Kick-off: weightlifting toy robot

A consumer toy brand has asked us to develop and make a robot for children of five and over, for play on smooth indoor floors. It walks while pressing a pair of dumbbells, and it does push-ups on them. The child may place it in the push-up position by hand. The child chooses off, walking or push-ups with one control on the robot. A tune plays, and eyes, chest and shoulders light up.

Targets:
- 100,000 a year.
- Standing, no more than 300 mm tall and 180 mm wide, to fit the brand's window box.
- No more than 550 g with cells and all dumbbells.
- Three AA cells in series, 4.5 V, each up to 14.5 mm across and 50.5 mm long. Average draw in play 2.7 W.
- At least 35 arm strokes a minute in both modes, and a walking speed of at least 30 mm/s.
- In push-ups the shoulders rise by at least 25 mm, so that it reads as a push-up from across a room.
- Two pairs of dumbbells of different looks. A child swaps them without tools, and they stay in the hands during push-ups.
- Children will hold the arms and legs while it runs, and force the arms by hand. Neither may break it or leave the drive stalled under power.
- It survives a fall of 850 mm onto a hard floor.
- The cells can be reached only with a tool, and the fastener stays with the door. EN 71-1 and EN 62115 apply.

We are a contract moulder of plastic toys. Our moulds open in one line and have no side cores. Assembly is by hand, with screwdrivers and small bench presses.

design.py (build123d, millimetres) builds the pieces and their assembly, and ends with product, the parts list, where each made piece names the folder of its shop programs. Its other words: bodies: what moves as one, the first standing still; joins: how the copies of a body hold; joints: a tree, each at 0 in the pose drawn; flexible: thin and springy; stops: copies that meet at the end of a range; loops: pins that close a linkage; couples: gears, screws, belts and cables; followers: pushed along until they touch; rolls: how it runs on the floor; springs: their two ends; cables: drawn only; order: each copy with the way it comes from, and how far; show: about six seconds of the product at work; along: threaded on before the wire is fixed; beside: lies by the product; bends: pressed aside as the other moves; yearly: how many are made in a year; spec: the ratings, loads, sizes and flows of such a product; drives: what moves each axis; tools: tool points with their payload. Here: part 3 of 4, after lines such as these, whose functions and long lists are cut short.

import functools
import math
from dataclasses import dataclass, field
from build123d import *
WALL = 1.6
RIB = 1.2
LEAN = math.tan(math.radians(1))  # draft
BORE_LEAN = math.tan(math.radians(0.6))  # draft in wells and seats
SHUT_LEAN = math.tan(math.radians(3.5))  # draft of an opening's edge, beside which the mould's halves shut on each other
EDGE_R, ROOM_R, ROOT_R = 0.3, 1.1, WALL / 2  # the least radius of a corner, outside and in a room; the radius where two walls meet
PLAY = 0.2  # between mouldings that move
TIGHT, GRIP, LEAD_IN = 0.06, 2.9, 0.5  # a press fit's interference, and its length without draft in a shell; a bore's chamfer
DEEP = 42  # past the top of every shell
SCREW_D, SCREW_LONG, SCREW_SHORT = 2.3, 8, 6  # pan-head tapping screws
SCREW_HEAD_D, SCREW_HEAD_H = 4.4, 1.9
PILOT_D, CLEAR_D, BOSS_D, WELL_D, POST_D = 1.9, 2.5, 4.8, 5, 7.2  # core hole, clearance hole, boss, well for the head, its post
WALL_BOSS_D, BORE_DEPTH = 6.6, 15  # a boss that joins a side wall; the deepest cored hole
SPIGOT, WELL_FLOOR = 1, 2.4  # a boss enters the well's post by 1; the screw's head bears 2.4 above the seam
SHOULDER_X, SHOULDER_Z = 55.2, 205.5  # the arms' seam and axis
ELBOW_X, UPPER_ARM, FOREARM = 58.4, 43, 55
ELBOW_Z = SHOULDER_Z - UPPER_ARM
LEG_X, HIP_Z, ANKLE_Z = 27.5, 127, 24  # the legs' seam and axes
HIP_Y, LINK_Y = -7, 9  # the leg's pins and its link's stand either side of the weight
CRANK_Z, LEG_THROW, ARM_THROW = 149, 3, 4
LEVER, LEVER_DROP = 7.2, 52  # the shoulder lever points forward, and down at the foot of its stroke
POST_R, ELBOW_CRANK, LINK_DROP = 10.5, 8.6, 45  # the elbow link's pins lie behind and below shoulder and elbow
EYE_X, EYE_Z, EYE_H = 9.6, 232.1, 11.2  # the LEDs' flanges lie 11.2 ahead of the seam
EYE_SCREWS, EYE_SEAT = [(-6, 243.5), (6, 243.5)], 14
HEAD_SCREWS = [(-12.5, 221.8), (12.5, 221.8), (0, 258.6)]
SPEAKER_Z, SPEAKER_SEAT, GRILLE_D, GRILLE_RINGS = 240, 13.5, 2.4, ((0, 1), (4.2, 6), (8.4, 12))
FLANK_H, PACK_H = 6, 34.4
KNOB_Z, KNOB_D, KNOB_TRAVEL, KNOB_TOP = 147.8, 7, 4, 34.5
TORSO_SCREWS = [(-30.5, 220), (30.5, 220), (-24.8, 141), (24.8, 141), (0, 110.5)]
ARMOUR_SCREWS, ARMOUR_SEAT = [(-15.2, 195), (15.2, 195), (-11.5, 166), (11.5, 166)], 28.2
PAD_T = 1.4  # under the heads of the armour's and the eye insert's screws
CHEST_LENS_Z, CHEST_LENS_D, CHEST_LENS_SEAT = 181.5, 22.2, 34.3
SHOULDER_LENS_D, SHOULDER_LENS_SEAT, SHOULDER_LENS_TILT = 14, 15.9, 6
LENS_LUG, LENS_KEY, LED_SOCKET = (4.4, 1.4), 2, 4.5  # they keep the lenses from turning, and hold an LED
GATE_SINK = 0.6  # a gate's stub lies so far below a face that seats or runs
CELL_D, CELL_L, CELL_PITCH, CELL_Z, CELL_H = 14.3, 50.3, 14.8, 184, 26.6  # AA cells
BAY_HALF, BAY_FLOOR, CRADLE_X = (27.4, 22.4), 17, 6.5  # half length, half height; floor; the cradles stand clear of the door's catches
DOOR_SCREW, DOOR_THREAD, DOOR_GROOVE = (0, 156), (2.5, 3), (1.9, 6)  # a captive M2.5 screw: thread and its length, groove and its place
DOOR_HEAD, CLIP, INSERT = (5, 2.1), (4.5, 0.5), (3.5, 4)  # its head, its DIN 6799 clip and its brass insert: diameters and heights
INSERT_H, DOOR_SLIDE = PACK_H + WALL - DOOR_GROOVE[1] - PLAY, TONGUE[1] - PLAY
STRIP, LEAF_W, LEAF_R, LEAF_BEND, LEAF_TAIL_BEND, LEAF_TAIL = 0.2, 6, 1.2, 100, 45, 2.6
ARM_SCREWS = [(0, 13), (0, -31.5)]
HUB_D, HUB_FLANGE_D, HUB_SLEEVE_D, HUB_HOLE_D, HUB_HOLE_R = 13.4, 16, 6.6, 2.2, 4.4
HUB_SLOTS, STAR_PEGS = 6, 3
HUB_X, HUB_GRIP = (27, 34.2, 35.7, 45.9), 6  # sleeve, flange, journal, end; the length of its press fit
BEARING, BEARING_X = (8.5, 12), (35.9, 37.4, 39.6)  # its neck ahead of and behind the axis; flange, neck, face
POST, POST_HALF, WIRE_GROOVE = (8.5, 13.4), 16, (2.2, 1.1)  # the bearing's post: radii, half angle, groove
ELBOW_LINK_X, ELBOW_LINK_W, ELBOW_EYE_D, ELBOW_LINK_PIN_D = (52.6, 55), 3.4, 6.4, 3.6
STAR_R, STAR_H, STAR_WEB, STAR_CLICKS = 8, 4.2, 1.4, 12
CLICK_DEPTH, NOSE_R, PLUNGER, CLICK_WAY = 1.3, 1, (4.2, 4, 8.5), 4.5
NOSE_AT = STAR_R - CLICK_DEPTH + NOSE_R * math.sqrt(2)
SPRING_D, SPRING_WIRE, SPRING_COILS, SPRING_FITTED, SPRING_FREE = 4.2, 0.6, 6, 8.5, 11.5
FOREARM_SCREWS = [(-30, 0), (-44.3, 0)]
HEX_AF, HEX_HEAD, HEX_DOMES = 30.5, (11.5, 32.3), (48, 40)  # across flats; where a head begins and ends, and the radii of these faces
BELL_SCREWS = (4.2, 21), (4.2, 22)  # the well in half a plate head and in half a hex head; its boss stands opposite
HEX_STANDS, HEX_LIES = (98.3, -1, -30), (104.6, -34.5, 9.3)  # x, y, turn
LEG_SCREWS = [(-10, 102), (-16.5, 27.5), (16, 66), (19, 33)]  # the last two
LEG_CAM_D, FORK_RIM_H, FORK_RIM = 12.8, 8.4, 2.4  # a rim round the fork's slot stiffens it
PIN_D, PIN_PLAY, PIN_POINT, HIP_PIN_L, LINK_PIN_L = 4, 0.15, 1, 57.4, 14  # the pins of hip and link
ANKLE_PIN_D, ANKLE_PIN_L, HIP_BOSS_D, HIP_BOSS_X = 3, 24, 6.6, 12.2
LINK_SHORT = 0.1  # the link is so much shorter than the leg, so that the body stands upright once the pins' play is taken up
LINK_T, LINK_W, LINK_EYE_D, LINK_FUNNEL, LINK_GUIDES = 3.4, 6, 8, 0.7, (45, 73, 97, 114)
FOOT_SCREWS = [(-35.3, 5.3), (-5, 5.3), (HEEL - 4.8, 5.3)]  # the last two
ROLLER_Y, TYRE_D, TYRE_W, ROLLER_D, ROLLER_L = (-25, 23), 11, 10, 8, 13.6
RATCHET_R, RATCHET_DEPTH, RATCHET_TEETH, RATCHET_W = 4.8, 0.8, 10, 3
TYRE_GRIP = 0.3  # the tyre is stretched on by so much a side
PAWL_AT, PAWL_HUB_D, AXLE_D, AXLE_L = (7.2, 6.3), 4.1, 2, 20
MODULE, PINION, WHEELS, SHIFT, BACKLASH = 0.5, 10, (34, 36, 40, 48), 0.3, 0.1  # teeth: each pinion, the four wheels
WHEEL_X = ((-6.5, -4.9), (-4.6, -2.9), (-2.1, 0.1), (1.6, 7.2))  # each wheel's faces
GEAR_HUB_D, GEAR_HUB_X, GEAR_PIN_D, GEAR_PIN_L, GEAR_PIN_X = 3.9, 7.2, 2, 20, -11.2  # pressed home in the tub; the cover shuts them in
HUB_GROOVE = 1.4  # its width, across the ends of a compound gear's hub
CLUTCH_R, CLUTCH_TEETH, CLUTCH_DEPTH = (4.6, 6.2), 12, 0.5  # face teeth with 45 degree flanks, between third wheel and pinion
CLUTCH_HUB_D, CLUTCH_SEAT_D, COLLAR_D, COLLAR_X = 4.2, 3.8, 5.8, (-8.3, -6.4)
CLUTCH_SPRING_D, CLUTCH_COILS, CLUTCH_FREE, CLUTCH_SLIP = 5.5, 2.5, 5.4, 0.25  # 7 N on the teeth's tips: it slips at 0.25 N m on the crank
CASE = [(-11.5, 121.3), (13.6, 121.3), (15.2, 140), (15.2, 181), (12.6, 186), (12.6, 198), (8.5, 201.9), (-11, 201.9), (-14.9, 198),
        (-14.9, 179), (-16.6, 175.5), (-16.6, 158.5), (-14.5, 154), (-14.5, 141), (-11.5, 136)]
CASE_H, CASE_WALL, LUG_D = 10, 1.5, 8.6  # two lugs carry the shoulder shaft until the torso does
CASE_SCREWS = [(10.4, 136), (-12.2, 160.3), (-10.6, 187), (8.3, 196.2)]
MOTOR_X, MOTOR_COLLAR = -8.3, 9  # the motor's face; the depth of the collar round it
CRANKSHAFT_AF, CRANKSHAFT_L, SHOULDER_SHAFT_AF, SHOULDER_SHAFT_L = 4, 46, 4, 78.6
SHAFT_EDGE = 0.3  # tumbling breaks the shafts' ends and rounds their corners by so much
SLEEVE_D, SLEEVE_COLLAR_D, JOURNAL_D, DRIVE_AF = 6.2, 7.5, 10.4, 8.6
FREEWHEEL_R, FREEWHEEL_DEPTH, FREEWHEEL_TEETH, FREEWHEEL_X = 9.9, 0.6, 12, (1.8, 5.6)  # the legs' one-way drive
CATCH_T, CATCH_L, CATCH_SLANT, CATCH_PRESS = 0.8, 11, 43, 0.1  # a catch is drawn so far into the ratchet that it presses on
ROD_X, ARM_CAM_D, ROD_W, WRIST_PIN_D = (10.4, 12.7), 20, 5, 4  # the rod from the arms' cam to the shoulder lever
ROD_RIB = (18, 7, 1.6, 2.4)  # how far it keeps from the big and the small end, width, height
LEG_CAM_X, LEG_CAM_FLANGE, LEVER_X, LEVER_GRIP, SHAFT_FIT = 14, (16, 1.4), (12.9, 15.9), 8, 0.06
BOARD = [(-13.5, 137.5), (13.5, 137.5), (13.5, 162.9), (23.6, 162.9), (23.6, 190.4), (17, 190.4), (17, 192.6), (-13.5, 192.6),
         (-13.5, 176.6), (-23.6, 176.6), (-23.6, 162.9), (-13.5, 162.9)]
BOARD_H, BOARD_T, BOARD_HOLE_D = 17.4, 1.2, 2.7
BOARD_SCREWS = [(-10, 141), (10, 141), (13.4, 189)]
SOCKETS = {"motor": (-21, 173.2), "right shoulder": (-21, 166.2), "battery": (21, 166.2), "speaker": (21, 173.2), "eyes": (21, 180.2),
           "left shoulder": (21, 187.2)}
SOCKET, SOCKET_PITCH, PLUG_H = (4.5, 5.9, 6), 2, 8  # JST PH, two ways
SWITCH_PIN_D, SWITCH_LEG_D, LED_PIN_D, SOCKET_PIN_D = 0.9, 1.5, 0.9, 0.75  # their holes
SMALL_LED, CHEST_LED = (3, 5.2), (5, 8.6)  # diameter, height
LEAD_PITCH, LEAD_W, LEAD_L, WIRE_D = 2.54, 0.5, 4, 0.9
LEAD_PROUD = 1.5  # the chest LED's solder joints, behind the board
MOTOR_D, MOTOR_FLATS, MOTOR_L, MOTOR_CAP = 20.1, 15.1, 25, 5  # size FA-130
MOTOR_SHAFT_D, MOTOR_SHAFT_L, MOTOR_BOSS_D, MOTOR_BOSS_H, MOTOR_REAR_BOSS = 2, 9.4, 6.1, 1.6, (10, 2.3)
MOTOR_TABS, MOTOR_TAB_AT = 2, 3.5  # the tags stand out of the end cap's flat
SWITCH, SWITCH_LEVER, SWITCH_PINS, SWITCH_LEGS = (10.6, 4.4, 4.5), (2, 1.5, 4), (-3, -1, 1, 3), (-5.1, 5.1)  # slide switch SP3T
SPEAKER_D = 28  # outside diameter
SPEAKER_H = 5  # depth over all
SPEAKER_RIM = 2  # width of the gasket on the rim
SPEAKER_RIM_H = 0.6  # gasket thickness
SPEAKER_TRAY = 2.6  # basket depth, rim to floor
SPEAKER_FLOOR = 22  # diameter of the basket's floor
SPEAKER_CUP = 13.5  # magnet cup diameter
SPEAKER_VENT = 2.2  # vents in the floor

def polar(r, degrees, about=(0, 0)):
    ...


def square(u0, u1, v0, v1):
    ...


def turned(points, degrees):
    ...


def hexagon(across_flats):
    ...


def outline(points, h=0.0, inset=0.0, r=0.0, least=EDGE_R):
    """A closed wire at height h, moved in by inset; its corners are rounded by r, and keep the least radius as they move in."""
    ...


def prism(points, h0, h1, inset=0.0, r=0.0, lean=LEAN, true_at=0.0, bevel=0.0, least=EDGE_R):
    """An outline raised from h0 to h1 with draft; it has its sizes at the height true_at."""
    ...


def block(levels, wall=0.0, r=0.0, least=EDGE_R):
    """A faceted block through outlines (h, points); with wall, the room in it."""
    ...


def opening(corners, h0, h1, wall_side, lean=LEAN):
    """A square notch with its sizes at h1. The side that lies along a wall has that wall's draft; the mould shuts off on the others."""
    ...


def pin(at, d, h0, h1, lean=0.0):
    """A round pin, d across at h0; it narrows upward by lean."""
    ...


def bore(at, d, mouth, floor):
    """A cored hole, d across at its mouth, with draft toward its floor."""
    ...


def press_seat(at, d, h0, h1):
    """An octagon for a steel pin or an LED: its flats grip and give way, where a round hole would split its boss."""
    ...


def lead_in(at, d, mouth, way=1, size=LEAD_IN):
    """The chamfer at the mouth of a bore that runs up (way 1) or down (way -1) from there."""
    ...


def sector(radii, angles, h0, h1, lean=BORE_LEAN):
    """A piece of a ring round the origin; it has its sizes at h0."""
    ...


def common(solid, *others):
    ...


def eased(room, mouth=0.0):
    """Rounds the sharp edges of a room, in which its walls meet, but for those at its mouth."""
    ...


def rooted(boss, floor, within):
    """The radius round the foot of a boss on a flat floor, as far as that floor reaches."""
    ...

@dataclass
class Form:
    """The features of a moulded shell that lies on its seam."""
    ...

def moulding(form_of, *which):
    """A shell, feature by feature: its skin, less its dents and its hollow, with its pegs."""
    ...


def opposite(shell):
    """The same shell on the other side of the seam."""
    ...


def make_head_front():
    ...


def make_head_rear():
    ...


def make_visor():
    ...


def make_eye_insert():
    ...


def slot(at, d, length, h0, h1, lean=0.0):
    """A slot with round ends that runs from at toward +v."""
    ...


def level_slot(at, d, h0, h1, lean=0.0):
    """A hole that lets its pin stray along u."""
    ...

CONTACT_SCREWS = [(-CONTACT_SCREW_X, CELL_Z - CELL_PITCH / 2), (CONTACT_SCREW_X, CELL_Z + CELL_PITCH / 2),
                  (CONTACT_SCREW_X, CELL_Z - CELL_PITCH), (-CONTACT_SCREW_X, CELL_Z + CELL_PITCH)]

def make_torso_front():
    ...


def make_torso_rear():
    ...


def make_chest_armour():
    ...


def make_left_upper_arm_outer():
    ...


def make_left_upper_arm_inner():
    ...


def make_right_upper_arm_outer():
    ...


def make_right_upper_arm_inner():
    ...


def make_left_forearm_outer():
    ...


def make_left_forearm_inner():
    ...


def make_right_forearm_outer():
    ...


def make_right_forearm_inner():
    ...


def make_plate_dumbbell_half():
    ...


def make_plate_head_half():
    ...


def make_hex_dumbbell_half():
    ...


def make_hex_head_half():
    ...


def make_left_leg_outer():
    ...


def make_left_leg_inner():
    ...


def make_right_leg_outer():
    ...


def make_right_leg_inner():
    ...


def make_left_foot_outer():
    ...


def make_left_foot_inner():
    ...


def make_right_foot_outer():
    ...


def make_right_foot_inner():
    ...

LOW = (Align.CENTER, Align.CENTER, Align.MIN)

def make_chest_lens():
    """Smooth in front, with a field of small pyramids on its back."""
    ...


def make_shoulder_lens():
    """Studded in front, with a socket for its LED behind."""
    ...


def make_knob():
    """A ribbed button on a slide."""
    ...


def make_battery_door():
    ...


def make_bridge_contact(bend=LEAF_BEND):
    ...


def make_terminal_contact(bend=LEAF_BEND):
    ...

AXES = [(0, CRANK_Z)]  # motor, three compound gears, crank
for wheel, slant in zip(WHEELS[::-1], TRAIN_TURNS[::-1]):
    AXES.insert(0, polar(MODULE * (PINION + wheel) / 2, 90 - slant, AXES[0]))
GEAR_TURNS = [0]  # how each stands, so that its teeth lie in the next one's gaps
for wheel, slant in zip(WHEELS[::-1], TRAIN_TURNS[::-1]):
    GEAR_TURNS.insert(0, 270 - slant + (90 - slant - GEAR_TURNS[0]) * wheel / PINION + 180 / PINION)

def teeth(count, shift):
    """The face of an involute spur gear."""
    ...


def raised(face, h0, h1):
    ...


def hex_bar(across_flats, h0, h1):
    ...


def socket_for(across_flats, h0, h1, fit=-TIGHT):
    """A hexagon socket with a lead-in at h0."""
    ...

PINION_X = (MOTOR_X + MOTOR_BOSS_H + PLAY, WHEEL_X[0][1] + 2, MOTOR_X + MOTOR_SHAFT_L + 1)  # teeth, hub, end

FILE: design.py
def make_motor_pinion():
    """Pressed on until the shaft's tip meets the floor of its bore."""
    with BuildPart() as pinion:
        add([raised(teeth(PINION, SHIFT), *PINION_X[:2]), pin((0, 0), GEAR_HUB_D, *PINION_X[1:], BORE_LEAN)])
        add([pin((0, 0), MOTOR_SHAFT_D - TIGHT, PINION_X[0], MOTOR_X + MOTOR_SHAFT_L), lead_in((0, 0), MOTOR_SHAFT_D, PINION_X[0], size=0.3)],
            mode=Mode.SUBTRACT)
    return pinion.part


def compound_gear(k):
    """A wheel and a pinion on one hub, free on its pin; a groove across each end of the hub holds grease, and one of them the gate."""
    low, high = WHEEL_X[k]
    top, floor = WHEEL_X[k + 1][1] + PLAY, GEAR_HUB_X - GATE_SINK
    groove = prism(square(-GEAR_HUB_D, GEAR_HUB_D, -HUB_GROOVE / 2, HUB_GROOVE / 2), floor, GEAR_HUB_X + 1, lean=-SHUT_LEAN, true_at=floor)
    with BuildPart() as gear:
        add([raised(teeth(WHEELS[k], -SHIFT), low, high), raised(teeth(PINION, SHIFT), high, top)])
        add([pin((0, 0), GEAR_HUB_D - 0.14, -GEAR_HUB_X, low, -BORE_LEAN), pin((0, 0), GEAR_HUB_D, top, GEAR_HUB_X, (BORE_LEAN, LEAN)[k])])
        add([pin((0, 0), GEAR_PIN_D + 0.1, -GEAR_HUB_X, max(top, 0)), pin((0, 0), GEAR_PIN_D + 0.1, max(top, 0), GEAR_HUB_X + 1, -BORE_LEAN),
             lead_in((0, 0), GEAR_PIN_D + 0.1, -GEAR_HUB_X, size=0.3)], mode=Mode.SUBTRACT)
        add([groove, groove.mirror(Plane.XY)], mode=Mode.SUBTRACT)
    return gear.part


def make_first_gear():
    return compound_gear(0)


def make_second_gear():
    return compound_gear(1)


def clutch_teeth(grow):
    """Radial ridges under the third wheel's upper face."""
    face, flank = WHEEL_X[2][1], CLUTCH_DEPTH + 0.1 + grow
    ridge = block([(face - CLUTCH_DEPTH - grow, square(CLUTCH_R[0] - 2 * grow, CLUTCH_R[1] - 0.1 + 2 * grow, -0.1, 0.1)),
                   (face + 0.1, square(CLUTCH_R[0] - 0.1 - 2 * grow, CLUTCH_R[1] + 2 * grow, -0.1 - flank, 0.1 + flank))])
    return [ridge.rotate(Axis.Z, 360 / CLUTCH_TEETH * k) for k in range(CLUTCH_TEETH)]


def make_third_wheel():
    """Slides on the third pinion's hub; its grooves ride over the pinion's ridges when the legs are held."""
    low, high = WHEEL_X[2]
    with BuildPart() as wheel:
        add(raised(teeth(WHEELS[2], -SHIFT), low, high))
        add([pin((0, 0), CLUTCH_HUB_D + 0.1, low, high), *clutch_teeth(0.03)], mode=Mode.SUBTRACT)
    return wheel.part


def make_third_pinion():
    """Its flange is one half of the slip clutch, and its hub carries the wheel, the spring and the collar."""
    face, back = WHEEL_X[2][1], WHEEL_X[3][0] - 2 * PLAY
    with BuildPart() as pinion:
        add([pin((0, 0), 2 * CLUTCH_R[1] + 0.4, face, back), *clutch_teeth(0), raised(teeth(PINION, SHIFT), back, GEAR_HUB_X)])
        add([pin((0, 0), CLUTCH_HUB_D - 0.14, COLLAR_X[1], face, -BORE_LEAN), pin((0, 0), CLUTCH_SEAT_D, *COLLAR_X)])
        add([pin((0, 0), GEAR_PIN_D + 0.1, COLLAR_X[0], GEAR_HUB_X), lead_in((0, 0), GEAR_PIN_D + 0.1, COLLAR_X[0], size=0.3)],
            mode=Mode.SUBTRACT)
    return pinion.part


def make_clutch_collar():
    with BuildPart() as collar:
        add(pin((0, 0), COLLAR_D, *COLLAR_X))
        add([pin((0, 0), CLUTCH_SEAT_D - TIGHT, *COLLAR_X), lead_in((0, 0), CLUTCH_SEAT_D - TIGHT, COLLAR_X[1], -1, 0.1)], mode=Mode.SUBTRACT)
    return collar.part


CLUTCH_FITTED = WHEEL_X[2][0] - COLLAR_X[1]


def make_clutch_spring():
    with BuildPart() as spring:
        Cylinder(CLUTCH_SPRING_D / 2, CLUTCH_FITTED, align=LOW)
        Hole(CLUTCH_SPRING_D / 2 - SPRING_WIRE)
    return spring.part


def make_output_gear():
    """Drives the arms' cam by its hexagon both ways, and the legs one way, by the ratchet in its face."""
    low, high = WHEEL_X[-1]
    pitch, inside = 360 / FREEWHEEL_TEETH, CASE_H - CASE_WALL - PLAY
    ratchet = [polar(r, pitch * k) for k in range(FREEWHEEL_TEETH) for r in (FREEWHEEL_R - FREEWHEEL_DEPTH, FREEWHEEL_R)]
    with BuildPart() as gear:
        add(raised(teeth(WHEELS[-1], -SHIFT), low, high))
        add([pin((0, 0), JOURNAL_D + 1.6, high, inside, LEAN), pin((0, 0), JOURNAL_D, inside, CASE_H + PLAY),
             hex_bar(DRIVE_AF, CASE_H + PLAY, ROD_X[1] + 0.5)])
        add([raised(Face(outline(ratchet)), low, FREEWHEEL_X[1]), pin((0, 0), SLEEVE_D + PLAY, low, LEG_CAM_X)], mode=Mode.SUBTRACT)
    return gear.part


def make_freewheel_catch():
    """A sleeve, moulded over the crankshaft, with two straight catches that the ratchet pushes end on, or bends aside."""
    low, high = FREEWHEEL_X[0], FREEWHEEL_X[1] - PLAY
    tip = [polar(FREEWHEEL_R + CATCH_PRESS - less, 0.6) for less in (0, CATCH_T / math.cos(math.radians(CATCH_SLANT)))]
    root = [polar(CATCH_L, 90 + CATCH_SLANT, corner) for corner in tip]
    spoke = [polar(3, 45), root[0], polar(math.hypot(*root[0]), 92), polar(3, 135)]
    with BuildPart() as catch:
        with BuildSketch(Plane.XY.offset(low)):
            Circle(SLEEVE_COLLAR_D / 2)
            with PolarLocations(0, 2):
                Polygon(tip[1], tip[0], *root, align=None)
                Polygon(*spoke, align=None)
        extrude(amount=high - low)
        add([pin((0, 0), SLEEVE_COLLAR_D - 0.3, -GEAR_HUB_X, low, -BORE_LEAN),
             pin((0, 0), SLEEVE_D - 0.1, -LEG_CAM_X, -GEAR_HUB_X, -BORE_LEAN)])
        add(pin((0, 0), SLEEVE_D + 0.05, high, LEG_CAM_X, BORE_LEAN))
        add(make_crankshaft(), mode=Mode.SUBTRACT)
    return catch.part


def make_arm_cam():
    """The eccentric that works the arms' rod."""
    with BuildPart() as cam:
        add([pin((0, -ARM_THROW), ARM_CAM_D, CASE_H + PLAY, ROD_X[1] + PLAY),
             pin((0, -ARM_THROW), ARM_CAM_D + 1.6, ROD_X[1] + PLAY, LEG_CAM_X - PLAY)])
        add([socket_for(DRIVE_AF, CASE_H + PLAY, LEG_CAM_X, SHAFT_FIT), pin((0, -2.3 * ARM_THROW), 5, CASE_H, LEG_CAM_X, -LEAN)],
            mode=Mode.SUBTRACT)
    return cam.part


LEG_CAM_H = LEG_X - FORK_RIM_H + PLAY - LEG_CAM_X


def make_leg_cam():
    """The eccentric that runs in a leg's fork. It is pressed on after the leg, which its flange keeps on."""
    (wide, thick), end = LEG_CAM_FLANGE, CRANKSHAFT_L / 2 - LEG_CAM_X
    with BuildPart() as cam:
        add(pin((0, LEG_THROW), LEG_CAM_D - 0.1, 0, LEG_CAM_H, -BORE_LEAN))
        chamfer(cam.edges().group_by(Axis.Z)[0], LEAD_IN)
        add([pin((0, LEG_THROW), wide, LEG_CAM_H, LEG_CAM_H + thick), pin((0, 0), SLEEVE_COLLAR_D + 0.5, LEG_CAM_H + thick, end, LEAN)])
        add([socket_for(CRANKSHAFT_AF, 0, end), pin((0, LEG_THROW + 2.6), 4.2, 0, LEG_CAM_H, LEAN)], mode=Mode.SUBTRACT)
    return cam.part

ARM_CAM_AT, WRIST_PIN_AT = (0, CRANK_Z - ARM_THROW), polar(LEVER, 180 + LEVER_DROP, (0, SHOULDER_Z))
ROD_L = math.dist(ARM_CAM_AT, WRIST_PIN_AT)
ROD_TURN = math.degrees(math.atan2(WRIST_PIN_AT[1] - ARM_CAM_AT[1], WRIST_PIN_AT[0] - ARM_CAM_AT[0]))


def bar(length, width, thickness, eyes):
    """A flat link along u with an eye (outside, bore) at each end."""
    with BuildPart() as link:
        with BuildSketch() as shape:
            Rectangle(length, width, align=(Align.MIN, Align.CENTER))
            for u, (outside, _) in zip((0, length), eyes):
                with Locations((u, 0)):
                    Circle(outside / 2)
            fillet([v for v in shape.vertices() if abs(abs(v.Y) - width / 2) < 1e-6], 3)
        extrude(amount=thickness)
        for u, (_, bore) in zip((0, length), eyes):
            with Locations((u, 0)):
                Hole(bore / 2)
    return link.part


def make_arm_rod():
    """Its rib keeps it from buckling when the arms are held."""
    thick, (big, small, wide, high) = ROD_X[1] - ROD_X[0], ROD_RIB
    with BuildPart() as rod:
        add(bar(ROD_L, ROD_W, thick, ((ARM_CAM_D + 4.4, ARM_CAM_D + PLAY), (WRIST_PIN_D + 3.2, WRIST_PIN_D + PLAY))))
        add(prism(square(big, ROD_L - small, -wide / 2, wide / 2), thick, thick + high, r=0.6, true_at=thick))
    return rod.part


def make_leg_link():
    """Its eyes are funnelled, so that the hip pin finds one inside the closed leg."""
    length = HIP_Z - ANKLE_Z - LINK_SHORT
    with BuildPart() as link:
        add(bar(length, LINK_W, LINK_T, [(LINK_EYE_D, PIN_D + PIN_PLAY)] * 2))
        add([lead_in((u, 0), PIN_D + PIN_PLAY, h, way, LINK_FUNNEL) for u in (0, length) for h, way in ((0, 1), (LINK_T, -1))],
            mode=Mode.SUBTRACT)
    return link.part


POST_AT, ELBOW_CRANK_AT = polar(POST_R, -LINK_DROP, (0, SHOULDER_Z)), polar(ELBOW_CRANK, -LINK_DROP, (0, ELBOW_Z))
ELBOW_LINK_TURN = math.degrees(math.atan2(ELBOW_CRANK_AT[1] - POST_AT[1], ELBOW_CRANK_AT[0] - POST_AT[0]))


def make_elbow_link():
    """It ties the forearm to the torso, so that the elbow opens by 87 degrees as the shoulder swings by 69."""
    return bar(math.dist(POST_AT, ELBOW_CRANK_AT), ELBOW_LINK_W, ELBOW_LINK_X[1] - ELBOW_LINK_X[0],
               [(ELBOW_EYE_D, ELBOW_LINK_PIN_D + PLAY)] * 2)


def make_shoulder_lever():
    """Pressed on the shoulder shaft's hexagon; the rod drives its pin."""
    tip = polar(LEVER, 180 + LEVER_DROP)
    with BuildPart() as lever:
        with BuildSketch(Plane.XY.offset(LEVER_X[0])):
            SlotCenterPoint((tip[0] / 2, tip[1] / 2), tip, 6.4)
            Circle(4)
        extrude(amount=LEVER_X[1] - LEVER_X[0])
        add([pin((0, 0), 7.4, LEVER_X[1], HUB_X[0] - PLAY, LEAN), pin(tip, WRIST_PIN_D, ROD_X[0], LEVER_X[0])])
        chamfer(lever.edges().group_by(Axis.Z)[0], 0.3)
        add(socket_for(SHOULDER_SHAFT_AF, LEVER_X[0], LEVER_X[0] + LEVER_GRIP), mode=Mode.SUBTRACT)
        add([pin((0, 0), 4.8, LEVER_X[0] + LEVER_GRIP, HUB_X[0], -BORE_LEAN), pin(tip, 1.6, ROD_X[0], LEVER_X[1])], mode=Mode.SUBTRACT)
    return lever.part


def can_seat(grow, h0, h1, lean=0.0):
    """The motor's outline, grown by so much at h0."""
    u, v = AXES[0]
    flats = square(u - 20, u + 20, v - MOTOR_FLATS / 2 - grow, v + MOTOR_FLATS / 2 + grow)
    return common(pin(AXES[0], MOTOR_D + 2 * grow, h0, h1, lean), prism(flats, h0 - 0.1, h1 + 0.1, lean=lean, true_at=h0))


COVER, TUB = 0, 1


@functools.cache
def gearbox_form(side):
    """The motor, the gear pins and the hip pins are pressed into the tub; the cover finds the pins by its lead-ins."""
    inside, shaft = CASE_H - CASE_WALL, (0, SHOULDER_Z)
    form = Form(skin=[prism(CASE, 0, CASE_H, r=2, bevel=0.5)], room=[eased(prism(CASE, -0.3, inside, CASE_WALL, r=2, least=ROOM_R))])
    form.screws(CASE_SCREWS, wells=side == COVER, boss=WALL_BOSS_D, deep=SCREW_LONG - WELL_FLOOR + 0.7)
    form.skin.append(slot((0, SHOULDER_Z - 6), LUG_D, 6, inside - 1, CASE_H - 0.05, LEAN))
    form.notches += [opening(square(-LUG_D / 2 - 0.5, LUG_D / 2 + 0.5, CASE[6][1] - PLAY, SHOULDER_Z + LUG_D), -1, inside, 0, BORE_LEAN),
                     pin(shaft, SHOULDER_SHAFT_AF + 1.2, inside - 0.5, CASE_H + 0.5)]
    for at in AXES[1:-1]:
        mouth = inside if (side, at) == (TUB, AXES[3]) else GEAR_HUB_X + PLAY
        form.ribs.append(pin(at, GEAR_HUB_D + 0.5, mouth, DEEP, -LEAN))
        form.notches.append(lead_in(at, GEAR_PIN_D, mouth, size=0.3))
        if side == TUB:
            form.skin.append(pin(at, GEAR_HUB_D + 0.7, inside + 0.5, RIB - GEAR_PIN_X, LEAN))
            form.notches.append(press_seat(at, GEAR_PIN_D, mouth - 0.5, -GEAR_PIN_X))
        else:
            form.notches.append(pin(at, GEAR_PIN_D + 0.04, mouth - 0.5, GEAR_PIN_X + GEAR_PIN_L + PLAY))
    for at in ((HIP_Y, HIP_Z), (LINK_Y, HIP_Z)):
        form.skin.append(pin(at, HIP_BOSS_D, inside + 0.5, HIP_BOSS_X, BORE_LEAN))
        form.ribs.append(pin(at, HIP_BOSS_D, inside - 1, DEEP, -LEAN))
        if (side, at[0]) == (COVER, LINK_Y):  # the links load their pin up and down, so its hole is a slot that points at the hips' pin
            form.notches += [level_slot(at, PIN_D + 0.06, inside - 2, HIP_BOSS_X - 1),
                             level_slot(at, PIN_D + 2 * LEAD_IN + 0.2, inside - 1.1, inside - 0.9 + LEAD_IN, 1)]
            form.dents += [level_slot(at, PIN_D + 0.08, inside - 1 + LEAD_IN + GRIP, HIP_BOSS_X + 0.5, -BORE_LEAN),
                           level_slot(at, PIN_D - 0.2, HIP_BOSS_X - 0.4, HIP_BOSS_X + 0.1, -1)]
        else:
            form.notches += [pin(at, PIN_D + (0.06, -TIGHT)[side], inside - 2, HIP_BOSS_X - 1), lead_in(at, PIN_D, inside - 1)]
            form.dents += [pin(at, PIN_D + 0.08, inside - 1 + LEAD_IN + GRIP, HIP_BOSS_X + 0.5, -BORE_LEAN),
                           lead_in(at, PIN_D, HIP_BOSS_X, -1, 0.3)]
    if side == TUB:  # the motor's front boss is piloted in the floor, and its can is gripped next to it
        seat, grip, end = (more - MOTOR_X for more in (0, GRIP, MOTOR_COLLAR))
        form.ribs += [pin(AXES[-1], SLEEVE_D + 2.8, GEAR_HUB_X + PLAY, DEEP, -LEAN), can_seat(RIB, seat - 1.4, CASE_H, -LEAN)]
        collar = can_seat(CASE_WALL + 0.2, inside + 0.5, end, BORE_LEAN)
        form.skin += [collar, rooted(collar, CASE_H, prism(CASE, CASE_H - 0.3, CASE_H + 2, 1, r=2))]
        form.notches += [pin(AXES[-1], SLEEVE_D + PLAY, GEAR_HUB_X, CASE_H + 0.5), pin(AXES[0], MOTOR_BOSS_D + 0.15, seat - 2, seat + 1)]
        form.dents += [eased(can_seat(-TIGHT / 2, seat, grip), grip), can_seat(-TIGHT / 2, grip, end + 0.5, -3 * LEAN)]
    else:
        form.notches.append(pin(AXES[-1], JOURNAL_D + PLAY, inside - 0.5, CASE_H + 0.5))
    return form


def make_gearbox_cover():
    return moulding(gearbox_form, COVER)


def make_gearbox_tub():
    return opposite(moulding(gearbox_form, TUB))


def shaft(across_flats, length):
    with BuildPart() as part:
        with BuildSketch():
            RegularPolygon(across_flats / 2, 6, major_radius=False)
        extrude(amount=length / 2, both=True)
        chamfer(part.edges().filter_by(Plane.XY), SHAFT_EDGE)
        fillet(part.edges().filter_by(Axis.Z), SHAFT_EDGE)
    return part.part


def make_crankshaft():
    return shaft(CRANKSHAFT_AF, CRANKSHAFT_L)


def make_shoulder_shaft():
    return shaft(SHOULDER_SHAFT_AF, SHOULDER_SHAFT_L)


def dowel(d, length, point=None):
    with BuildPart() as part:
        Cylinder(d / 2, length, align=LOW)
        chamfer(part.edges().filter_by(GeomType.CIRCLE), point or d / 10)
    return part.part


def make_hip_pin():
    return dowel(PIN_D, HIP_PIN_L, PIN_POINT)


# ================================================================ shoulder joints and rollers


def make_shoulder_bearing():
    """Its square neck is trapped in the torso's wall. Its post stops the arm, carries the elbow link, and has a groove for the LED's lead."""
    (flange, neck, face), (near, far), (wide, deep) = BEARING_X, BEARING, WIRE_GROOVE
    seat, eye = turned(square(-near, far, -far, near), LINK_DROP), ELBOW_LINK_X[0] - 0.1
    with BuildPart() as bearing:
        add([prism(seat, flange, neck, -1.3, r=3, lean=0), prism(seat, neck, face, r=3, lean=0),
             sector(POST, (-POST_HALF, POST_HALF), face, eye), pin((POST_R, 0), ELBOW_LINK_PIN_D, eye, ELBOW_LINK_X[1] + 0.6)])
        chamfer(bearing.edges().group_by(Axis.Z)[-1], LEAD_IN)
        add([pin((0, 0), HUB_D + PLAY, flange, face), lead_in((0, 0), HUB_D + PLAY, flange, size=0.3), bore((POST_R, 0), 1.8, flange, eye - 2),
             prism(square(POST[1] - deep, 20, -wide / 2, wide / 2), flange, eye, lean=-BORE_LEAN / 2, true_at=flange)], mode=Mode.SUBTRACT)
    return bearing.part


def make_shoulder_hub():
    """Pressed home on the shoulder shaft, it turns in the bearing, behind which its flange lies, and carries the arm."""
    (sleeve, flange, journal, end), floor = HUB_X, SHOULDER_SHAFT_L / 2
    with BuildPart() as hub:
        add([pin((0, 0), HUB_SLEEVE_D + 0.2, sleeve, flange, -BORE_LEAN), pin((0, 0), HUB_FLANGE_D, flange, journal),
             pin((0, 0), HUB_D, journal, end, BORE_LEAN)])
        chamfer(hub.edges().group_by(Axis.Z)[-1], 0.3)
        with PolarLocations(HUB_HOLE_R, HUB_SLOTS):
            add(level_slot((0, 0), HUB_HOLE_D - 0.2, journal, end, -BORE_LEAN), mode=Mode.SUBTRACT)
        add(pin((0, 0), PILOT_D - 0.1, end + STAR_WEB - SCREW_SHORT - 0.7, end, -BORE_LEAN), mode=Mode.SUBTRACT)
        add([prism(hexagon(SHOULDER_SHAFT_AF - TIGHT), sleeve, floor - HUB_GRIP, lean=2.5 * LEAN, true_at=floor - HUB_GRIP),
             hex_bar(SHOULDER_SHAFT_AF - TIGHT, floor - HUB_GRIP, floor)], mode=Mode.SUBTRACT)
    return hub.part


def make_star_wheel():
    """Screwed on the hub, it keeps the arm on; the plunger rides out of its notch when the arm is held or forced.

    Its three pegs bear on the flanks of the hub's radial slots, which centre it however the two mouldings shrink.
    """
    spread = math.degrees(CLICK_DEPTH / STAR_R) * 0.98
    star = [polar(r, 360 / STAR_CLICKS * k + a) for k in range(STAR_CLICKS)
            for r, a in ((STAR_R, -spread), (STAR_R - CLICK_DEPTH, 0), (STAR_R, spread))]
    with BuildPart() as wheel:
        add(prism(star, 0, STAR_H, lean=BORE_LEAN))
        add(pin((0, 0), 2 * HUB_HOLE_R + HUB_HOLE_D + 0.3, STAR_WEB, STAR_H, -LEAN), mode=Mode.SUBTRACT)
        Hole(CLEAR_D / 2)
        with PolarLocations(HUB_HOLE_R, STAR_PEGS):
            add(pin((0, 0), HUB_HOLE_D - 0.13, -3, 0, -BORE_LEAN))
    return wheel.part


def make_plunger():
    """Its spring presses its round nose into a notch."""
    wide, thick, long = PLUNGER
    flank = polar(NOSE_R, -32)
    with BuildPart() as plunger:
        with BuildSketch(Plane.XZ):
            with BuildLine():
                nose = ThreePointArc(flank, (0, -NOSE_R), (-flank[0], flank[1]))
                Polyline(nose @ 0, (wide / 2 - 0.06, 1.4), (wide / 2, long), (-wide / 2, long), (-wide / 2 + 0.06, 1.4), nose @ 1)
            make_face()
        extrude(amount=thick / 2, both=True)
        add(prism(square(-wide, wide, -thick / 2, thick / 2), -2, long, lean=-BORE_LEAN, true_at=long), mode=Mode.INTERSECT)
        add(pin((0, 0), SPRING_D - 2 * SPRING_WIRE + TIGHT, long, long + 3, 0.04))  # the spring's end coil grips its root
    return plunger.part


def make_click_spring():
    with BuildPart() as spring:
        Cylinder(SPRING_D / 2, SPRING_FITTED, align=LOW)
        Hole(SPRING_D / 2 - SPRING_WIRE)
    return spring.part


def make_roller():
    """A seat for the tyre beside a ratchet."""
    pitch, start = 360 / RATCHET_TEETH, -ROLLER_L / 2
    ratchet = [polar(r, 93 + pitch * k) for k in range(RATCHET_TEETH) for r in (RATCHET_R - RATCHET_DEPTH, RATCHET_R)]
    with BuildPart() as roller:
        add([raised(Face(outline(ratchet)), start, start + RATCHET_W), pin((0, 0), ROLLER_D - 0.1, start + RATCHET_W, -start, BORE_LEAN)])
        chamfer(roller.edges().group_by(Axis.Z)[-1], 0.4)
        add([pin((0, 0), AXLE_D + 0.12, start, start + RATCHET_W), pin((0, 0), AXLE_D + 0.12, start + RATCHET_W, -start, -BORE_LEAN)],
            mode=Mode.SUBTRACT)
    return roller.part


def make_tyre():
    with BuildPart() as tyre:
        Cylinder(TYRE_D / 2, TYRE_W, align=LOW)
        fillet(tyre.edges().filter_by(GeomType.CIRCLE), 0.5)
        Hole(ROLLER_D / 2 - TYRE_GRIP)
    return tyre.part


def make_pawl():
    """Falls by its weight into the roller's ratchet and lets it roll forward only."""
    valley = RATCHET_R - RATCHET_DEPTH + 0.06
    finger = [(-0.1, valley), (2.6, RATCHET_R + 0.15), (PAWL_AT[0], PAWL_AT[1] - 1.3), (PAWL_AT[0], PAWL_AT[1] + 1.3),
              (2.2, RATCHET_R + 1.9), (-0.15, RATCHET_R + 0.5)]
    with BuildPart() as pawl:
        add(raised(Face(outline([(u - PAWL_AT[0], v - PAWL_AT[1]) for u, v in finger])), -ROLLER_L / 2, -ROLLER_L / 2 + RATCHET_W - 0.3))
        add(pin((0, 0), PAWL_HUB_D + 0.1, -ROLLER_L / 2, ROLLER_L / 2, BORE_LEAN))
        add(bore((0, 0), AXLE_D + 0.4, -ROLLER_L / 2, ROLLER_L / 2), mode=Mode.SUBTRACT)
    return pawl.part


# ================================================================ board and bought parts

SWITCH_Z = KNOB_Z + KNOB_TRAVEL / 2
LED_AT = (0, CHEST_LENS_Z)


def make_board():
    holes = [(at, BOARD_HOLE_D) for at in BOARD_SCREWS]
    holes += [((0, SWITCH_Z + v), d) for places, d in ((SWITCH_PINS, SWITCH_PIN_D), (SWITCH_LEGS, SWITCH_LEG_D)) for v in places]
    holes += [((LED_AT[0] + k * LEAD_PITCH / 2, LED_AT[1]), LED_PIN_D) for k in (-1, 1)]
    holes += [((u, v + k * SOCKET_PITCH / 2), SOCKET_PIN_D) for u, v in SOCKETS.values() for k in (-1, 1)]
    with BuildPart() as board:
        add(raised(Face(outline(BOARD, r=1)), 0, BOARD_T))
        for at, d in holes:
            with Locations(at):
                Hole(d / 2)
    return board.part


def make_screw(length):
    with BuildPart() as screw:
        with BuildSketch(Plane.XZ):
            Polygon((0, -length), (0.25, -length), (SCREW_D / 2, 0.8 * SCREW_D - length), (SCREW_D / 2, 0), (SCREW_HEAD_D / 2, 0),
                    (SCREW_HEAD_D / 2, 1.1), (1.45, SCREW_HEAD_H), (0, SCREW_HEAD_H), align=None)
        revolve(axis=Axis.Z)
        with Locations((0, 0, SCREW_HEAD_H)):
            for turn in (0, 90):
                Box(2.4, 0.5, 2, rotation=(0, 0, turn), mode=Mode.SUBTRACT)
    return screw.part


def make_door_screw():
    (head, high), (groove, free), (thread, long) = DOOR_HEAD, DOOR_GROOVE, DOOR_THREAD
    flank = CLIP[1] + 0.04 - free
    with BuildPart() as screw:
        with BuildSketch(Plane.XZ):
            Polygon((0, -free - long), (groove / 2, -free - long), (thread / 2, 0.3 - free - long), (thread / 2, -free),
                    (groove / 2, -free), (groove / 2, flank), (thread / 2, flank), (thread / 2, 0),
                    (head / 2, 0), (head / 2, 1.3), (1.7, high), (0, high), align=None)
        revolve(axis=Axis.Z)
        with Locations((0, 0, high)):
            for turn in (0, 90):
                Box(2.8, 0.6, 2.4, rotation=(0, 0, turn), mode=Mode.SUBTRACT)
    return screw.part


def make_clip():
    r, groove = CLIP[0] / 2, DOOR_GROOVE[0] / 2
    with BuildPart() as clip:
        with BuildSketch():
            Circle(r)
            Circle(groove, mode=Mode.SUBTRACT)
            Polygon((0, -0.8), (0.6, -0.8), (r, -1), (r, 1), (0.6, 0.8), (0, 0.8), align=None, mode=Mode.SUBTRACT)
        extrude(amount=CLIP[1])
    return clip.part


def make_insert():
    with BuildPart() as insert:
        add(pin((0, 0), INSERT[0], -INSERT[1], 0))
        add(pin((0, 0), DOOR_THREAD[0], -INSERT[1], 0), mode=Mode.SUBTRACT)
    return insert.part


def make_led(d, height):
    with BuildPart() as led:
        Cylinder(d / 2 + 0.4, 1, align=LOW)
        Cylinder(d / 2, height - d / 2, align=LOW)
        with Locations((0, 0, height - d / 2)):
            Sphere(d / 2, arc_size1=0, align=LOW)
        with GridLocations(LEAD_PITCH, 0, 2, 1):
            Box(LEAD_W, LEAD_W, LEAD_L, align=(Align.CENTER, Align.CENTER, Align.MAX))
    return led.part


def make_cell():
    with BuildPart() as cell:
        Cylinder(CELL_D / 2, CELL_L - 1.2, align=LOW)
        chamfer(cell.edges().filter_by(GeomType.CIRCLE), 0.4)
        Cylinder(2.55, CELL_L, align=LOW)
    return cell.part


def make_motor():
    with BuildPart() as motor:
        for less, top, length in ((0, 0, MOTOR_L - MOTOR_CAP), (1, MOTOR_CAP - MOTOR_L, MOTOR_CAP)):
            with BuildSketch(Plane.XY.offset(top)):
                Circle((MOTOR_D - less) / 2)
                Rectangle(MOTOR_D + 1, MOTOR_FLATS - less, mode=Mode.INTERSECT)
            extrude(amount=-length)
        fillet(motor.faces().sort_by(Axis.Z)[-1].edges(), 0.9)
        add([pin((0, 0), MOTOR_BOSS_D, 0, MOTOR_BOSS_H), pin((0, 0), MOTOR_REAR_BOSS[0], -MOTOR_L - MOTOR_REAR_BOSS[1], -MOTOR_L)])
        Cylinder(MOTOR_SHAFT_D / 2 + 0.02, 2 * MOTOR_BOSS_H + 2, mode=Mode.SUBTRACT)
        with Locations(*[(k * MOTOR_TAB_AT, -MOTOR_FLATS / 2, MOTOR_CAP / 2 - MOTOR_L) for k in (-1, 1)]):
            Box(0.4, 2 * MOTOR_TABS, 2)
    return motor.part


def make_motor_shaft():
    with BuildPart() as part:
        add(pin((0, 0), MOTOR_SHAFT_D, -MOTOR_BOSS_H - 0.9, MOTOR_SHAFT_L))
        chamfer(part.edges().group_by(Axis.Z)[-1], 0.2)
    return part.part


def make_switch_body():
    long, wide, high = SWITCH
    with BuildPart() as part:
        Box(long - 0.4, wide - 0.4, high, align=LOW)
        with Locations((0, 0, 0.8)):
            Box(long, wide, high - 0.8, align=LOW)
        with Locations((0, 0, high)):
            Box(SWITCH_LEVER[0] + KNOB_TRAVEL + 0.2, SWITCH_LEVER[1] + 0.2, 2, mode=Mode.SUBTRACT)
        with Locations(*[(x, 0, -1.2) for x in SWITCH_PINS]):
            Box(0.6, 0.4, 4)
        with Locations(*[(x, 0, -1) for x in SWITCH_LEGS]):
            Box(0.3, 1.1, 4)
    return part.part


def make_switch_lever():
    with BuildPart() as lever:
        with Locations((-KNOB_TRAVEL / 2, 0, SWITCH[2] - 0.95)):
            Box(SWITCH_LEVER[0], SWITCH_LEVER[1], SWITCH_LEVER[2] + 0.95, align=LOW)
    return lever.part


def make_socket():
    wide, long, high = SOCKET
    with BuildPart() as socket:
        Box(wide, long, high, align=LOW)
        with Locations((0, 0, 1.6)):
            Box(wide - 1, long - 1, high, align=LOW, mode=Mode.SUBTRACT)
        with Locations((wide / 2, 0, 2.6)):
            Box(2, 1.2, high, align=LOW, mode=Mode.SUBTRACT)  # keyway
        with GridLocations(0, SOCKET_PITCH, 1, 2):
            Box(LEAD_W, LEAD_W, 3.4, align=(Align.CENTER, Align.CENTER, Align.MAX))
    return socket.part


def make_plug():
    wide, long, high = SOCKET
    with BuildPart() as plug:
        with Locations((0, 0, 1.6)):
            Box(wide - 1, long - 0.96, high - 1.6, align=LOW)
        with Locations((wide / 2 - 0.5, 0, 2.8)):
            Box(1, 1, high - 2.8, align=LOW)  # key
        with Locations((0, 0, high)):
            Box(wide, long, PLUG_H - high, align=LOW)
    return plug.part


def make_speaker_basket():
    a, b, g = SPEAKER_D / 2 - SPEAKER_RIM - 0.8, SPEAKER_FLOOR / 2, -SPEAKER_RIM_H
    with BuildPart() as basket:
        with BuildSketch(Plane.XZ):  # 0.5 mm sheet, pressed to a tray with a flat rim
            with BuildLine():
                Polyline((0, -SPEAKER_TRAY), (b, -SPEAKER_TRAY), (a, g), (SPEAKER_D / 2, g), (SPEAKER_D / 2, g - 0.5), (a + 0.5, g - 0.5),
                         (b + 0.4, -SPEAKER_TRAY - 0.5), (0, -SPEAKER_TRAY - 0.5), close=True)
            make_face()
        revolve(axis=Axis.Z)
        with PolarLocations((SPEAKER_CUP + SPEAKER_FLOOR) / 4, 6):
            Cylinder(SPEAKER_VENT / 2, 100, mode=Mode.SUBTRACT)
        with Locations((0, 0, -SPEAKER_H)):
            Cylinder(SPEAKER_CUP / 2, SPEAKER_H - SPEAKER_TRAY, align=(Align.CENTER, Align.CENTER, Align.MIN))  # the magnet in its cup
        fillet(basket.edges().group_by(Axis.Z)[0], 0.5)
    return basket.part


def make_speaker_cone():
    a, g, c = SPEAKER_D / 2 - SPEAKER_RIM, -SPEAKER_RIM_H, SPEAKER_CUP * 0.36
    roll, low = 0.07 * SPEAKER_D, -SPEAKER_TRAY + 0.6
    with BuildPart() as cone:
        with BuildSketch(Plane.XZ):  # rim, roll, cone and dome: one curve drawn twice, 0.25 mm apart
            with BuildLine():
                for up in (0, 0.25):
                    Line((a - 0.02, g + up), (a - 0.8, g + up))
                    ThreePointArc((a - 0.8, g + up), (a - 0.8 - roll / 2, g + up + 0.1 * roll), (a - 0.8 - roll, g + up))
                    Line((a - 0.8 - roll, g + up), (c, low + up))
                    ThreePointArc((c, low + up), (c / 2, low + up + 0.19 * c), (0, low + up + 0.25 * c))
                Line((a - 0.02, g), (a - 0.02, g + 0.25))
                Line((0, low + 0.25 * c), (0, low + 0.25 * c + 0.25))
            make_face()
        revolve(axis=Axis.Z)
    return cone.part


def make_speaker_gasket():
    with BuildPart() as gasket:
        Cylinder(SPEAKER_D / 2, SPEAKER_RIM_H, align=(Align.CENTER, Align.CENTER, Align.MAX))
        Cylinder(SPEAKER_D / 2 - SPEAKER_RIM, SPEAKER_RIM_H, align=(Align.CENTER, Align.CENTER, Align.MAX), mode=Mode.SUBTRACT)
    return gasket.part


def make_speaker_terminals():
    wide = (SPEAKER_FLOOR - SPEAKER_CUP) / 2 - 0.6
    with BuildPart() as terminals:
        with Locations((0, -(SPEAKER_FLOOR + SPEAKER_CUP) / 4, -SPEAKER_TRAY - 0.5)):
            Box(SPEAKER_CUP * 0.38, wide, 0.6, align=(Align.CENTER, Align.CENTER, Align.MAX))
        with Locations((-SPEAKER_CUP * 0.1, -(SPEAKER_FLOOR + SPEAKER_CUP) / 4, -SPEAKER_TRAY - 1.1),
                       (SPEAKER_CUP * 0.1, -(SPEAKER_FLOOR + SPEAKER_CUP) / 4, -SPEAKER_TRAY - 1.1)):
            Cylinder(min(wide, SPEAKER_CUP * 0.2) * 0.4, 0.2, align=(Align.CENTER, Align.CENTER, Align.MAX))  # solder
    return terminals.part


# ================================================================ where the copies stand

SIDES = {"left": 1, "right": -1}
FACING = Location(Plane.XZ)  # head and torso shells


def across(x, y=0.0, z=0.0, turn=0.0, way=1):
    """A piece whose h runs along x (way -1: along -x), turned about it."""
    return Pos(x, y, z) * Location(Plane.YZ) * Rot(0, 0, turn) * Rot(0, 90 - 90 * way, 0)


def from_behind(at, y, way=1):
    """A piece whose z points to the back; way is where its x points."""
    return Location(Plane((at[0], y, at[1]), x_dir=(way, 0, 0), z_dir=(0, 1, 0)))


def pointing(at, way, x_dir=(0, 1, 0)):
    return Location(Plane(at, x_dir=x_dir, z_dir=way))


def limb_screws(places, x, z):
    return [across(s * (x - WELL_FLOOR), y, z + v, way=-s) for s in SIDES.values() for y, v in places]


def bell_screws(heads, at):
    """Two for each head, one from either side."""
    return [head * Rot(0, 0, turn) * FACING * Pos(*at, WELL_FLOOR) for head in heads for turn in (0, 180)]


def shoulder_lens_at(s, back=0.0):
    y, z = polar(SHOULDER_LENS_SEAT - back, 180 - SHOULDER_LENS_TILT)
    return pointing((s * SHOULDER_X, y, SHOULDER_Z + z), (0, y, z), (1, 0, 0))


def click_at(s, out):
    """A place on a plunger's line, so far out from the shoulder's axis."""
    return pointing((s * (HUB_X[3] + STAR_H / 2), 0, SHOULDER_Z - out), (0, 0, -1))


ROLLERS = [(s * LEG_X, y) for s in SIDES.values() for y in ROLLER_Y]
SPEAKER_AT = Pos(0, SPEAKER_SEAT, SPEAKER_Z) * Rot(-90, 0, 0) * Rot(0, 0, 180)
SWITCH_AT = pointing((0, -BOARD_H - BOARD_T, SWITCH_Z), (0, -1, 0), (0, 0, 1))
PLATE_BELLS = [Pos(s * ELBOW_X, -FOREARM, ELBOW_Z) * Rot(0, 0, 55) for s in SIDES.values()]
HEX_BELLS = [Pos(*HEX_STANDS[:2], HEX_HEAD[1]) * Rot(0, 0, 90 + HEX_STANDS[2]),
             Pos(*HEX_LIES[:2], HEX_AF / 2 - 0.08) * Rot(0, 0, HEX_LIES[2]) * Rot(0, 90, 0) * Rot(0, 0, 120)]
LOOSE_HEAD = Rot(0, 0, 60) * Rot(180, 0, 0)  # a dumbbell's second head, from its first
LONG_SCREWS = {
    "case": [across(WELL_FLOOR, y, z) for y, z in CASE_SCREWS], "upper arm": limb_screws(ARM_SCREWS, SHOULDER_X, SHOULDER_Z),
    "forearm": limb_screws(FOREARM_SCREWS, ELBOW_X, ELBOW_Z), "leg": limb_screws(LEG_SCREWS, LEG_X, 0),
    "foot": limb_screws(FOOT_SCREWS, LEG_X, 0),
    "torso": [from_behind(at, WELL_FLOOR) for at in TORSO_SCREWS], "head": [from_behind(at, WELL_FLOOR) for at in HEAD_SCREWS],
    "dumbbell": bell_screws(PLATE_BELLS, BELL_SCREWS[0]), "spare handle": bell_screws(HEX_BELLS, BELL_SCREWS[1]),
    "dumbbell head": bell_screws([bell * LOOSE_HEAD for bell in PLATE_BELLS], BELL_SCREWS[0]),
    "spare head": bell_screws([bell * LOOSE_HEAD for bell in HEX_BELLS], BELL_SCREWS[1])}
SHORT_SCREWS = {
    "star": [across(s * (HUB_X[3] + STAR_WEB), 0, SHOULDER_Z, way=s) for s in SIDES.values()],
    "armour": [from_behind(at, PAD_T - ARMOUR_SEAT) for at in ARMOUR_SCREWS],
    "board": [from_behind(at, -BOARD_H) for at in BOARD_SCREWS], "eyes": [from_behind(at, PAD_T - EYE_SEAT) for at in EYE_SCREWS],
    "contacts": [from_behind(at, BAY_FLOOR + STRIP) for at in CONTACT_SCREWS]}

if __name__ == "__main__":
    long_screw, short_screw, small_led = make_screw(SCREW_LONG), make_screw(SCREW_SHORT), make_led(*SMALL_LED)
    axle, gear_pin, hip_pin = dowel(AXLE_D, AXLE_L), dowel(GEAR_PIN_D, GEAR_PIN_L), make_hip_pin()
    ankle_pin, link_pin = dowel(ANKLE_PIN_D, ANKLE_PIN_L), dowel(PIN_D, LINK_PIN_L)
    shoulder_lens, bearing, elbow_link = make_shoulder_lens(), make_shoulder_bearing(), make_elbow_link()
    plate_half, hex_half = make_plate_dumbbell_half(), make_hex_dumbbell_half()
    plate_head_half, hex_head_half = make_plate_head_half(), make_hex_head_half()
    hub, star_wheel, plunger, spring = make_shoulder_hub(), make_star_wheel(), make_plunger(), make_click_spring()
    leg_cam, leg_link, roller, tyre, pawl = make_leg_cam(), make_leg_link(), make_roller(), make_tyre(), make_pawl()
    cell, bridge, terminal, socket, plug = make_cell(), make_bridge_contact(), make_terminal_contact(), make_socket(), make_plug()
    assembly = Compound(children=[
        FACING * make_torso_front(),  # Torso front-1
        FACING * make_torso_rear(),  # Torso rear-1
        FACING * make_chest_armour(),  # Chest armour-1
        FACING * Pos(0, CHEST_LENS_Z, CHEST_LENS_SEAT) * make_chest_lens(),  # Chest lens-1
        FACING * Pos(0, KNOB_Z) * make_knob(),  # Knob-1
        from_behind((0, 0), PACK_H, -1) * make_battery_door(),  # Battery door-1
        from_behind(DOOR_SCREW, PACK_H + WALL) * make_door_screw(),  # Door screw-1
        from_behind(DOOR_SCREW, PACK_H + WALL - DOOR_GROOVE[1]) * make_clip(),  # Door clip-1
        from_behind(DOOR_SCREW, INSERT_H) * make_insert(),  # Door insert-1
        FACING * make_head_front(),  # Head front-1
        FACING * make_head_rear(),  # Head rear-1
        FACING * make_visor(),  # Visor-1
        FACING * make_eye_insert(),  # Eye insert-1
        across(SHOULDER_X, 0, SHOULDER_Z) * make_left_upper_arm_outer(),  # Left upper arm outer-1
        across(SHOULDER_X, 0, SHOULDER_Z) * make_left_upper_arm_inner(),  # Left upper arm inner-1
        across(-SHOULDER_X, 0, SHOULDER_Z) * make_right_upper_arm_outer(),  # Right upper arm outer-1
        across(-SHOULDER_X, 0, SHOULDER_Z) * make_right_upper_arm_inner(),  # Right upper arm inner-1
        *[shoulder_lens_at(s) * shoulder_lens for s in SIDES.values()],  # Shoulder lens
        across(ELBOW_X, 0, ELBOW_Z) * make_left_forearm_outer(),  # Left forearm outer-1
        across(ELBOW_X, 0, ELBOW_Z) * make_left_forearm_inner(),  # Left forearm inner-1
        across(-ELBOW_X, 0, ELBOW_Z) * make_right_forearm_outer(),  # Right forearm outer-1
        across(-ELBOW_X, 0, ELBOW_Z) * make_right_forearm_inner(),  # Right forearm inner-1
        *[across(s * ELBOW_LINK_X[s < 0], *POST_AT, ELBOW_LINK_TURN) * elbow_link for s in SIDES.values()],  # Elbow link
        *[bell * Rot(0, 0, turn) * FACING * plate_half for bell in PLATE_BELLS for turn in (0, 180)],  # Plate dumbbell half
        *[bell * Rot(0, 0, turn) * FACING * hex_half for bell in HEX_BELLS for turn in (0, 180)],  # Hex dumbbell half
        *[bell * LOOSE_HEAD * Rot(0, 0, turn) * FACING * plate_head_half for bell in PLATE_BELLS for turn in (0, 180)],  # Plate head half
        *[bell * LOOSE_HEAD * Rot(0, 0, turn) * FACING * hex_head_half for bell in HEX_BELLS for turn in (0, 180)],  # Hex head half
        across(LEG_X) * make_left_leg_outer(),  # Left leg outer-1
        across(LEG_X) * make_left_leg_inner(),  # Left leg inner-1
        across(-LEG_X) * make_right_leg_outer(),  # Right leg outer-1
        across(-LEG_X) * make_right_leg_inner(),  # Right leg inner-1
        across(LEG_X) * make_left_foot_outer(),  # Left foot outer-1
        across(LEG_X) * make_left_foot_inner(),  # Left foot inner-1
        across(-LEG_X) * make_right_foot_outer(),  # Right foot outer-1
        across(-LEG_X) * make_right_foot_inner(),  # Right foot inner-1
        across(0) * make_gearbox_tub(),  # Gearbox tub-1
        across(0) * make_gearbox_cover(),  # Gearbox cover-1
        across(MOTOR_X, *AXES[0]) * make_motor(),  # Motor-1
        across(MOTOR_X, *AXES[0]) * make_motor_shaft(),  # Motor shaft-1
        across(0, *AXES[0], GEAR_TURNS[0]) * make_motor_pinion(),  # Motor pinion-1
        across(0, *AXES[1], GEAR_TURNS[1]) * make_first_gear(),  # First gear-1
        across(0, *AXES[2], GEAR_TURNS[2]) * make_second_gear(),  # Second gear-1
        across(0, *AXES[3], GEAR_TURNS[3]) * make_third_wheel(),  # Third wheel-1
        across(0, *AXES[3], GEAR_TURNS[3]) * make_third_pinion(),  # Third pinion-1
        across(COLLAR_X[1], *AXES[3]) * make_clutch_spring(),  # Clutch spring-1
        across(0, *AXES[3]) * make_clutch_collar(),  # Clutch collar-1
        *[across(GEAR_PIN_X, *at) * gear_pin for at in AXES[1:-1]],  # Gear pin
        across(0, 0, CRANK_Z) * make_output_gear(),  # Output gear-1
        across(0, 0, CRANK_Z) * make_freewheel_catch(),  # Freewheel catch-1
        across(0, 0, CRANK_Z) * make_crankshaft(),  # Crankshaft-1
        across(0, 0, CRANK_Z) * make_arm_cam(),  # Arm cam-1
        *[across(s * LEG_CAM_X, 0, CRANK_Z, 90 - 90 * s, s) * leg_cam for s in SIDES.values()],  # Leg cam
        across(ROD_X[0], *ARM_CAM_AT, ROD_TURN) * make_arm_rod(),  # Arm rod-1
        across(0, 0, SHOULDER_Z) * make_shoulder_lever(),  # Shoulder lever-1
        across(0, 0, SHOULDER_Z) * make_shoulder_shaft(),  # Shoulder shaft-1
        *[across(0, 0, SHOULDER_Z, way=s) * hub for s in SIDES.values()],  # Shoulder hub
        *[across(0, 0, SHOULDER_Z, 90 - 90 * s - LINK_DROP, s) * bearing for s in SIDES.values()],  # Shoulder bearing
        *[across(s * HUB_X[3], 0, SHOULDER_Z, way=s) * star_wheel for s in SIDES.values()],  # Star wheel
        *[click_at(s, NOSE_AT) * plunger for s in SIDES.values()],  # Plunger
        *[click_at(s, NOSE_AT + PLUNGER[2]) * spring for s in SIDES.values()],  # Click spring
        *[across(-HIP_PIN_L / 2, y, HIP_Z) * hip_pin for y in (HIP_Y, LINK_Y)],  # Hip pin
        *[across(s * (LEG_X - PLAY - LINK_T / 2) - LINK_T / 2, LINK_Y, ANKLE_Z + LINK_SHORT / 2, 90) * leg_link
          for s in SIDES.values()],  # Leg link
        *[across(s * LEG_X - ANKLE_PIN_L / 2, HIP_Y, ANKLE_Z) * ankle_pin for s in SIDES.values()],  # Ankle pin
        *[across(s * LEG_X - LINK_PIN_L / 2, LINK_Y, ANKLE_Z) * link_pin for s in SIDES.values()],  # Link pin
        *[across(x, y, TYRE_D / 2) * roller for x, y in ROLLERS],  # Roller
        *[across(x - ROLLER_L / 2 + RATCHET_W, y, TYRE_D / 2) * tyre for x, y in ROLLERS],  # Tyre
        *[across(x, y + PAWL_AT[0], TYRE_D / 2 + PAWL_AT[1]) * pawl for x, y in ROLLERS],  # Pawl
        *[across(x - AXLE_L / 2, y + u, TYRE_D / 2 + v) * axle for x, y in ROLLERS for u, v in ((0, 0), PAWL_AT)],  # Axle
        FACING * Pos(0, 0, BOARD_H) * make_board(),  # Board-1
        SWITCH_AT * make_switch_body(),  # Switch-1
        SWITCH_AT * make_switch_lever(),  # Switch lever-1
        *[from_behind(at, -BOARD_H) * socket for at in SOCKETS.values()],  # Socket
        *[from_behind(at, -BOARD_H) * plug for at in SOCKETS.values()],  # Plug
        FACING * Pos(*LED_AT, BOARD_H + LEAD_L - LEAD_PROUD) * make_led(*CHEST_LED),  # Chest LED-1
        *[shoulder_lens_at(s, LED_SOCKET + 1) * small_led for s in SIDES.values()],  # Shoulder LED
        *[FACING * Pos(s * EYE_X, EYE_Z, EYE_H) * Rot(0, 0, 90) * small_led for s in SIDES.values()],  # Eye LED
        SPEAKER_AT * make_speaker_basket(),  # Speaker basket-1
        SPEAKER_AT * make_speaker_cone(),  # Speaker cone-1
        SPEAKER_AT * make_speaker_gasket(),  # Speaker gasket-1
        SPEAKER_AT * make_speaker_terminals(),  # Speaker terminals-1
        *[across(-way * CELL_L / 2, CELL_H, CELL_Z + k * CELL_PITCH, way=way) * cell for k, way in ((-1, 1), (0, -1), (1, 1))],  # Cell
        *[from_behind(at, BAY_FLOOR, math.copysign(1, at[0])) * bridge for at in CONTACT_SCREWS[:2]],  # Bridge contact
        *[from_behind(at, BAY_FLOOR, math.copysign(1, at[0])) * terminal for at in CONTACT_SCREWS[2:]],  # Terminal contact
        *[place * long_screw for places in LONG_SCREWS.values() for place in places],  # Long screw
        *[place * short_screw for places in SHORT_SCREWS.values() for place in places],  # Short screw
    ])
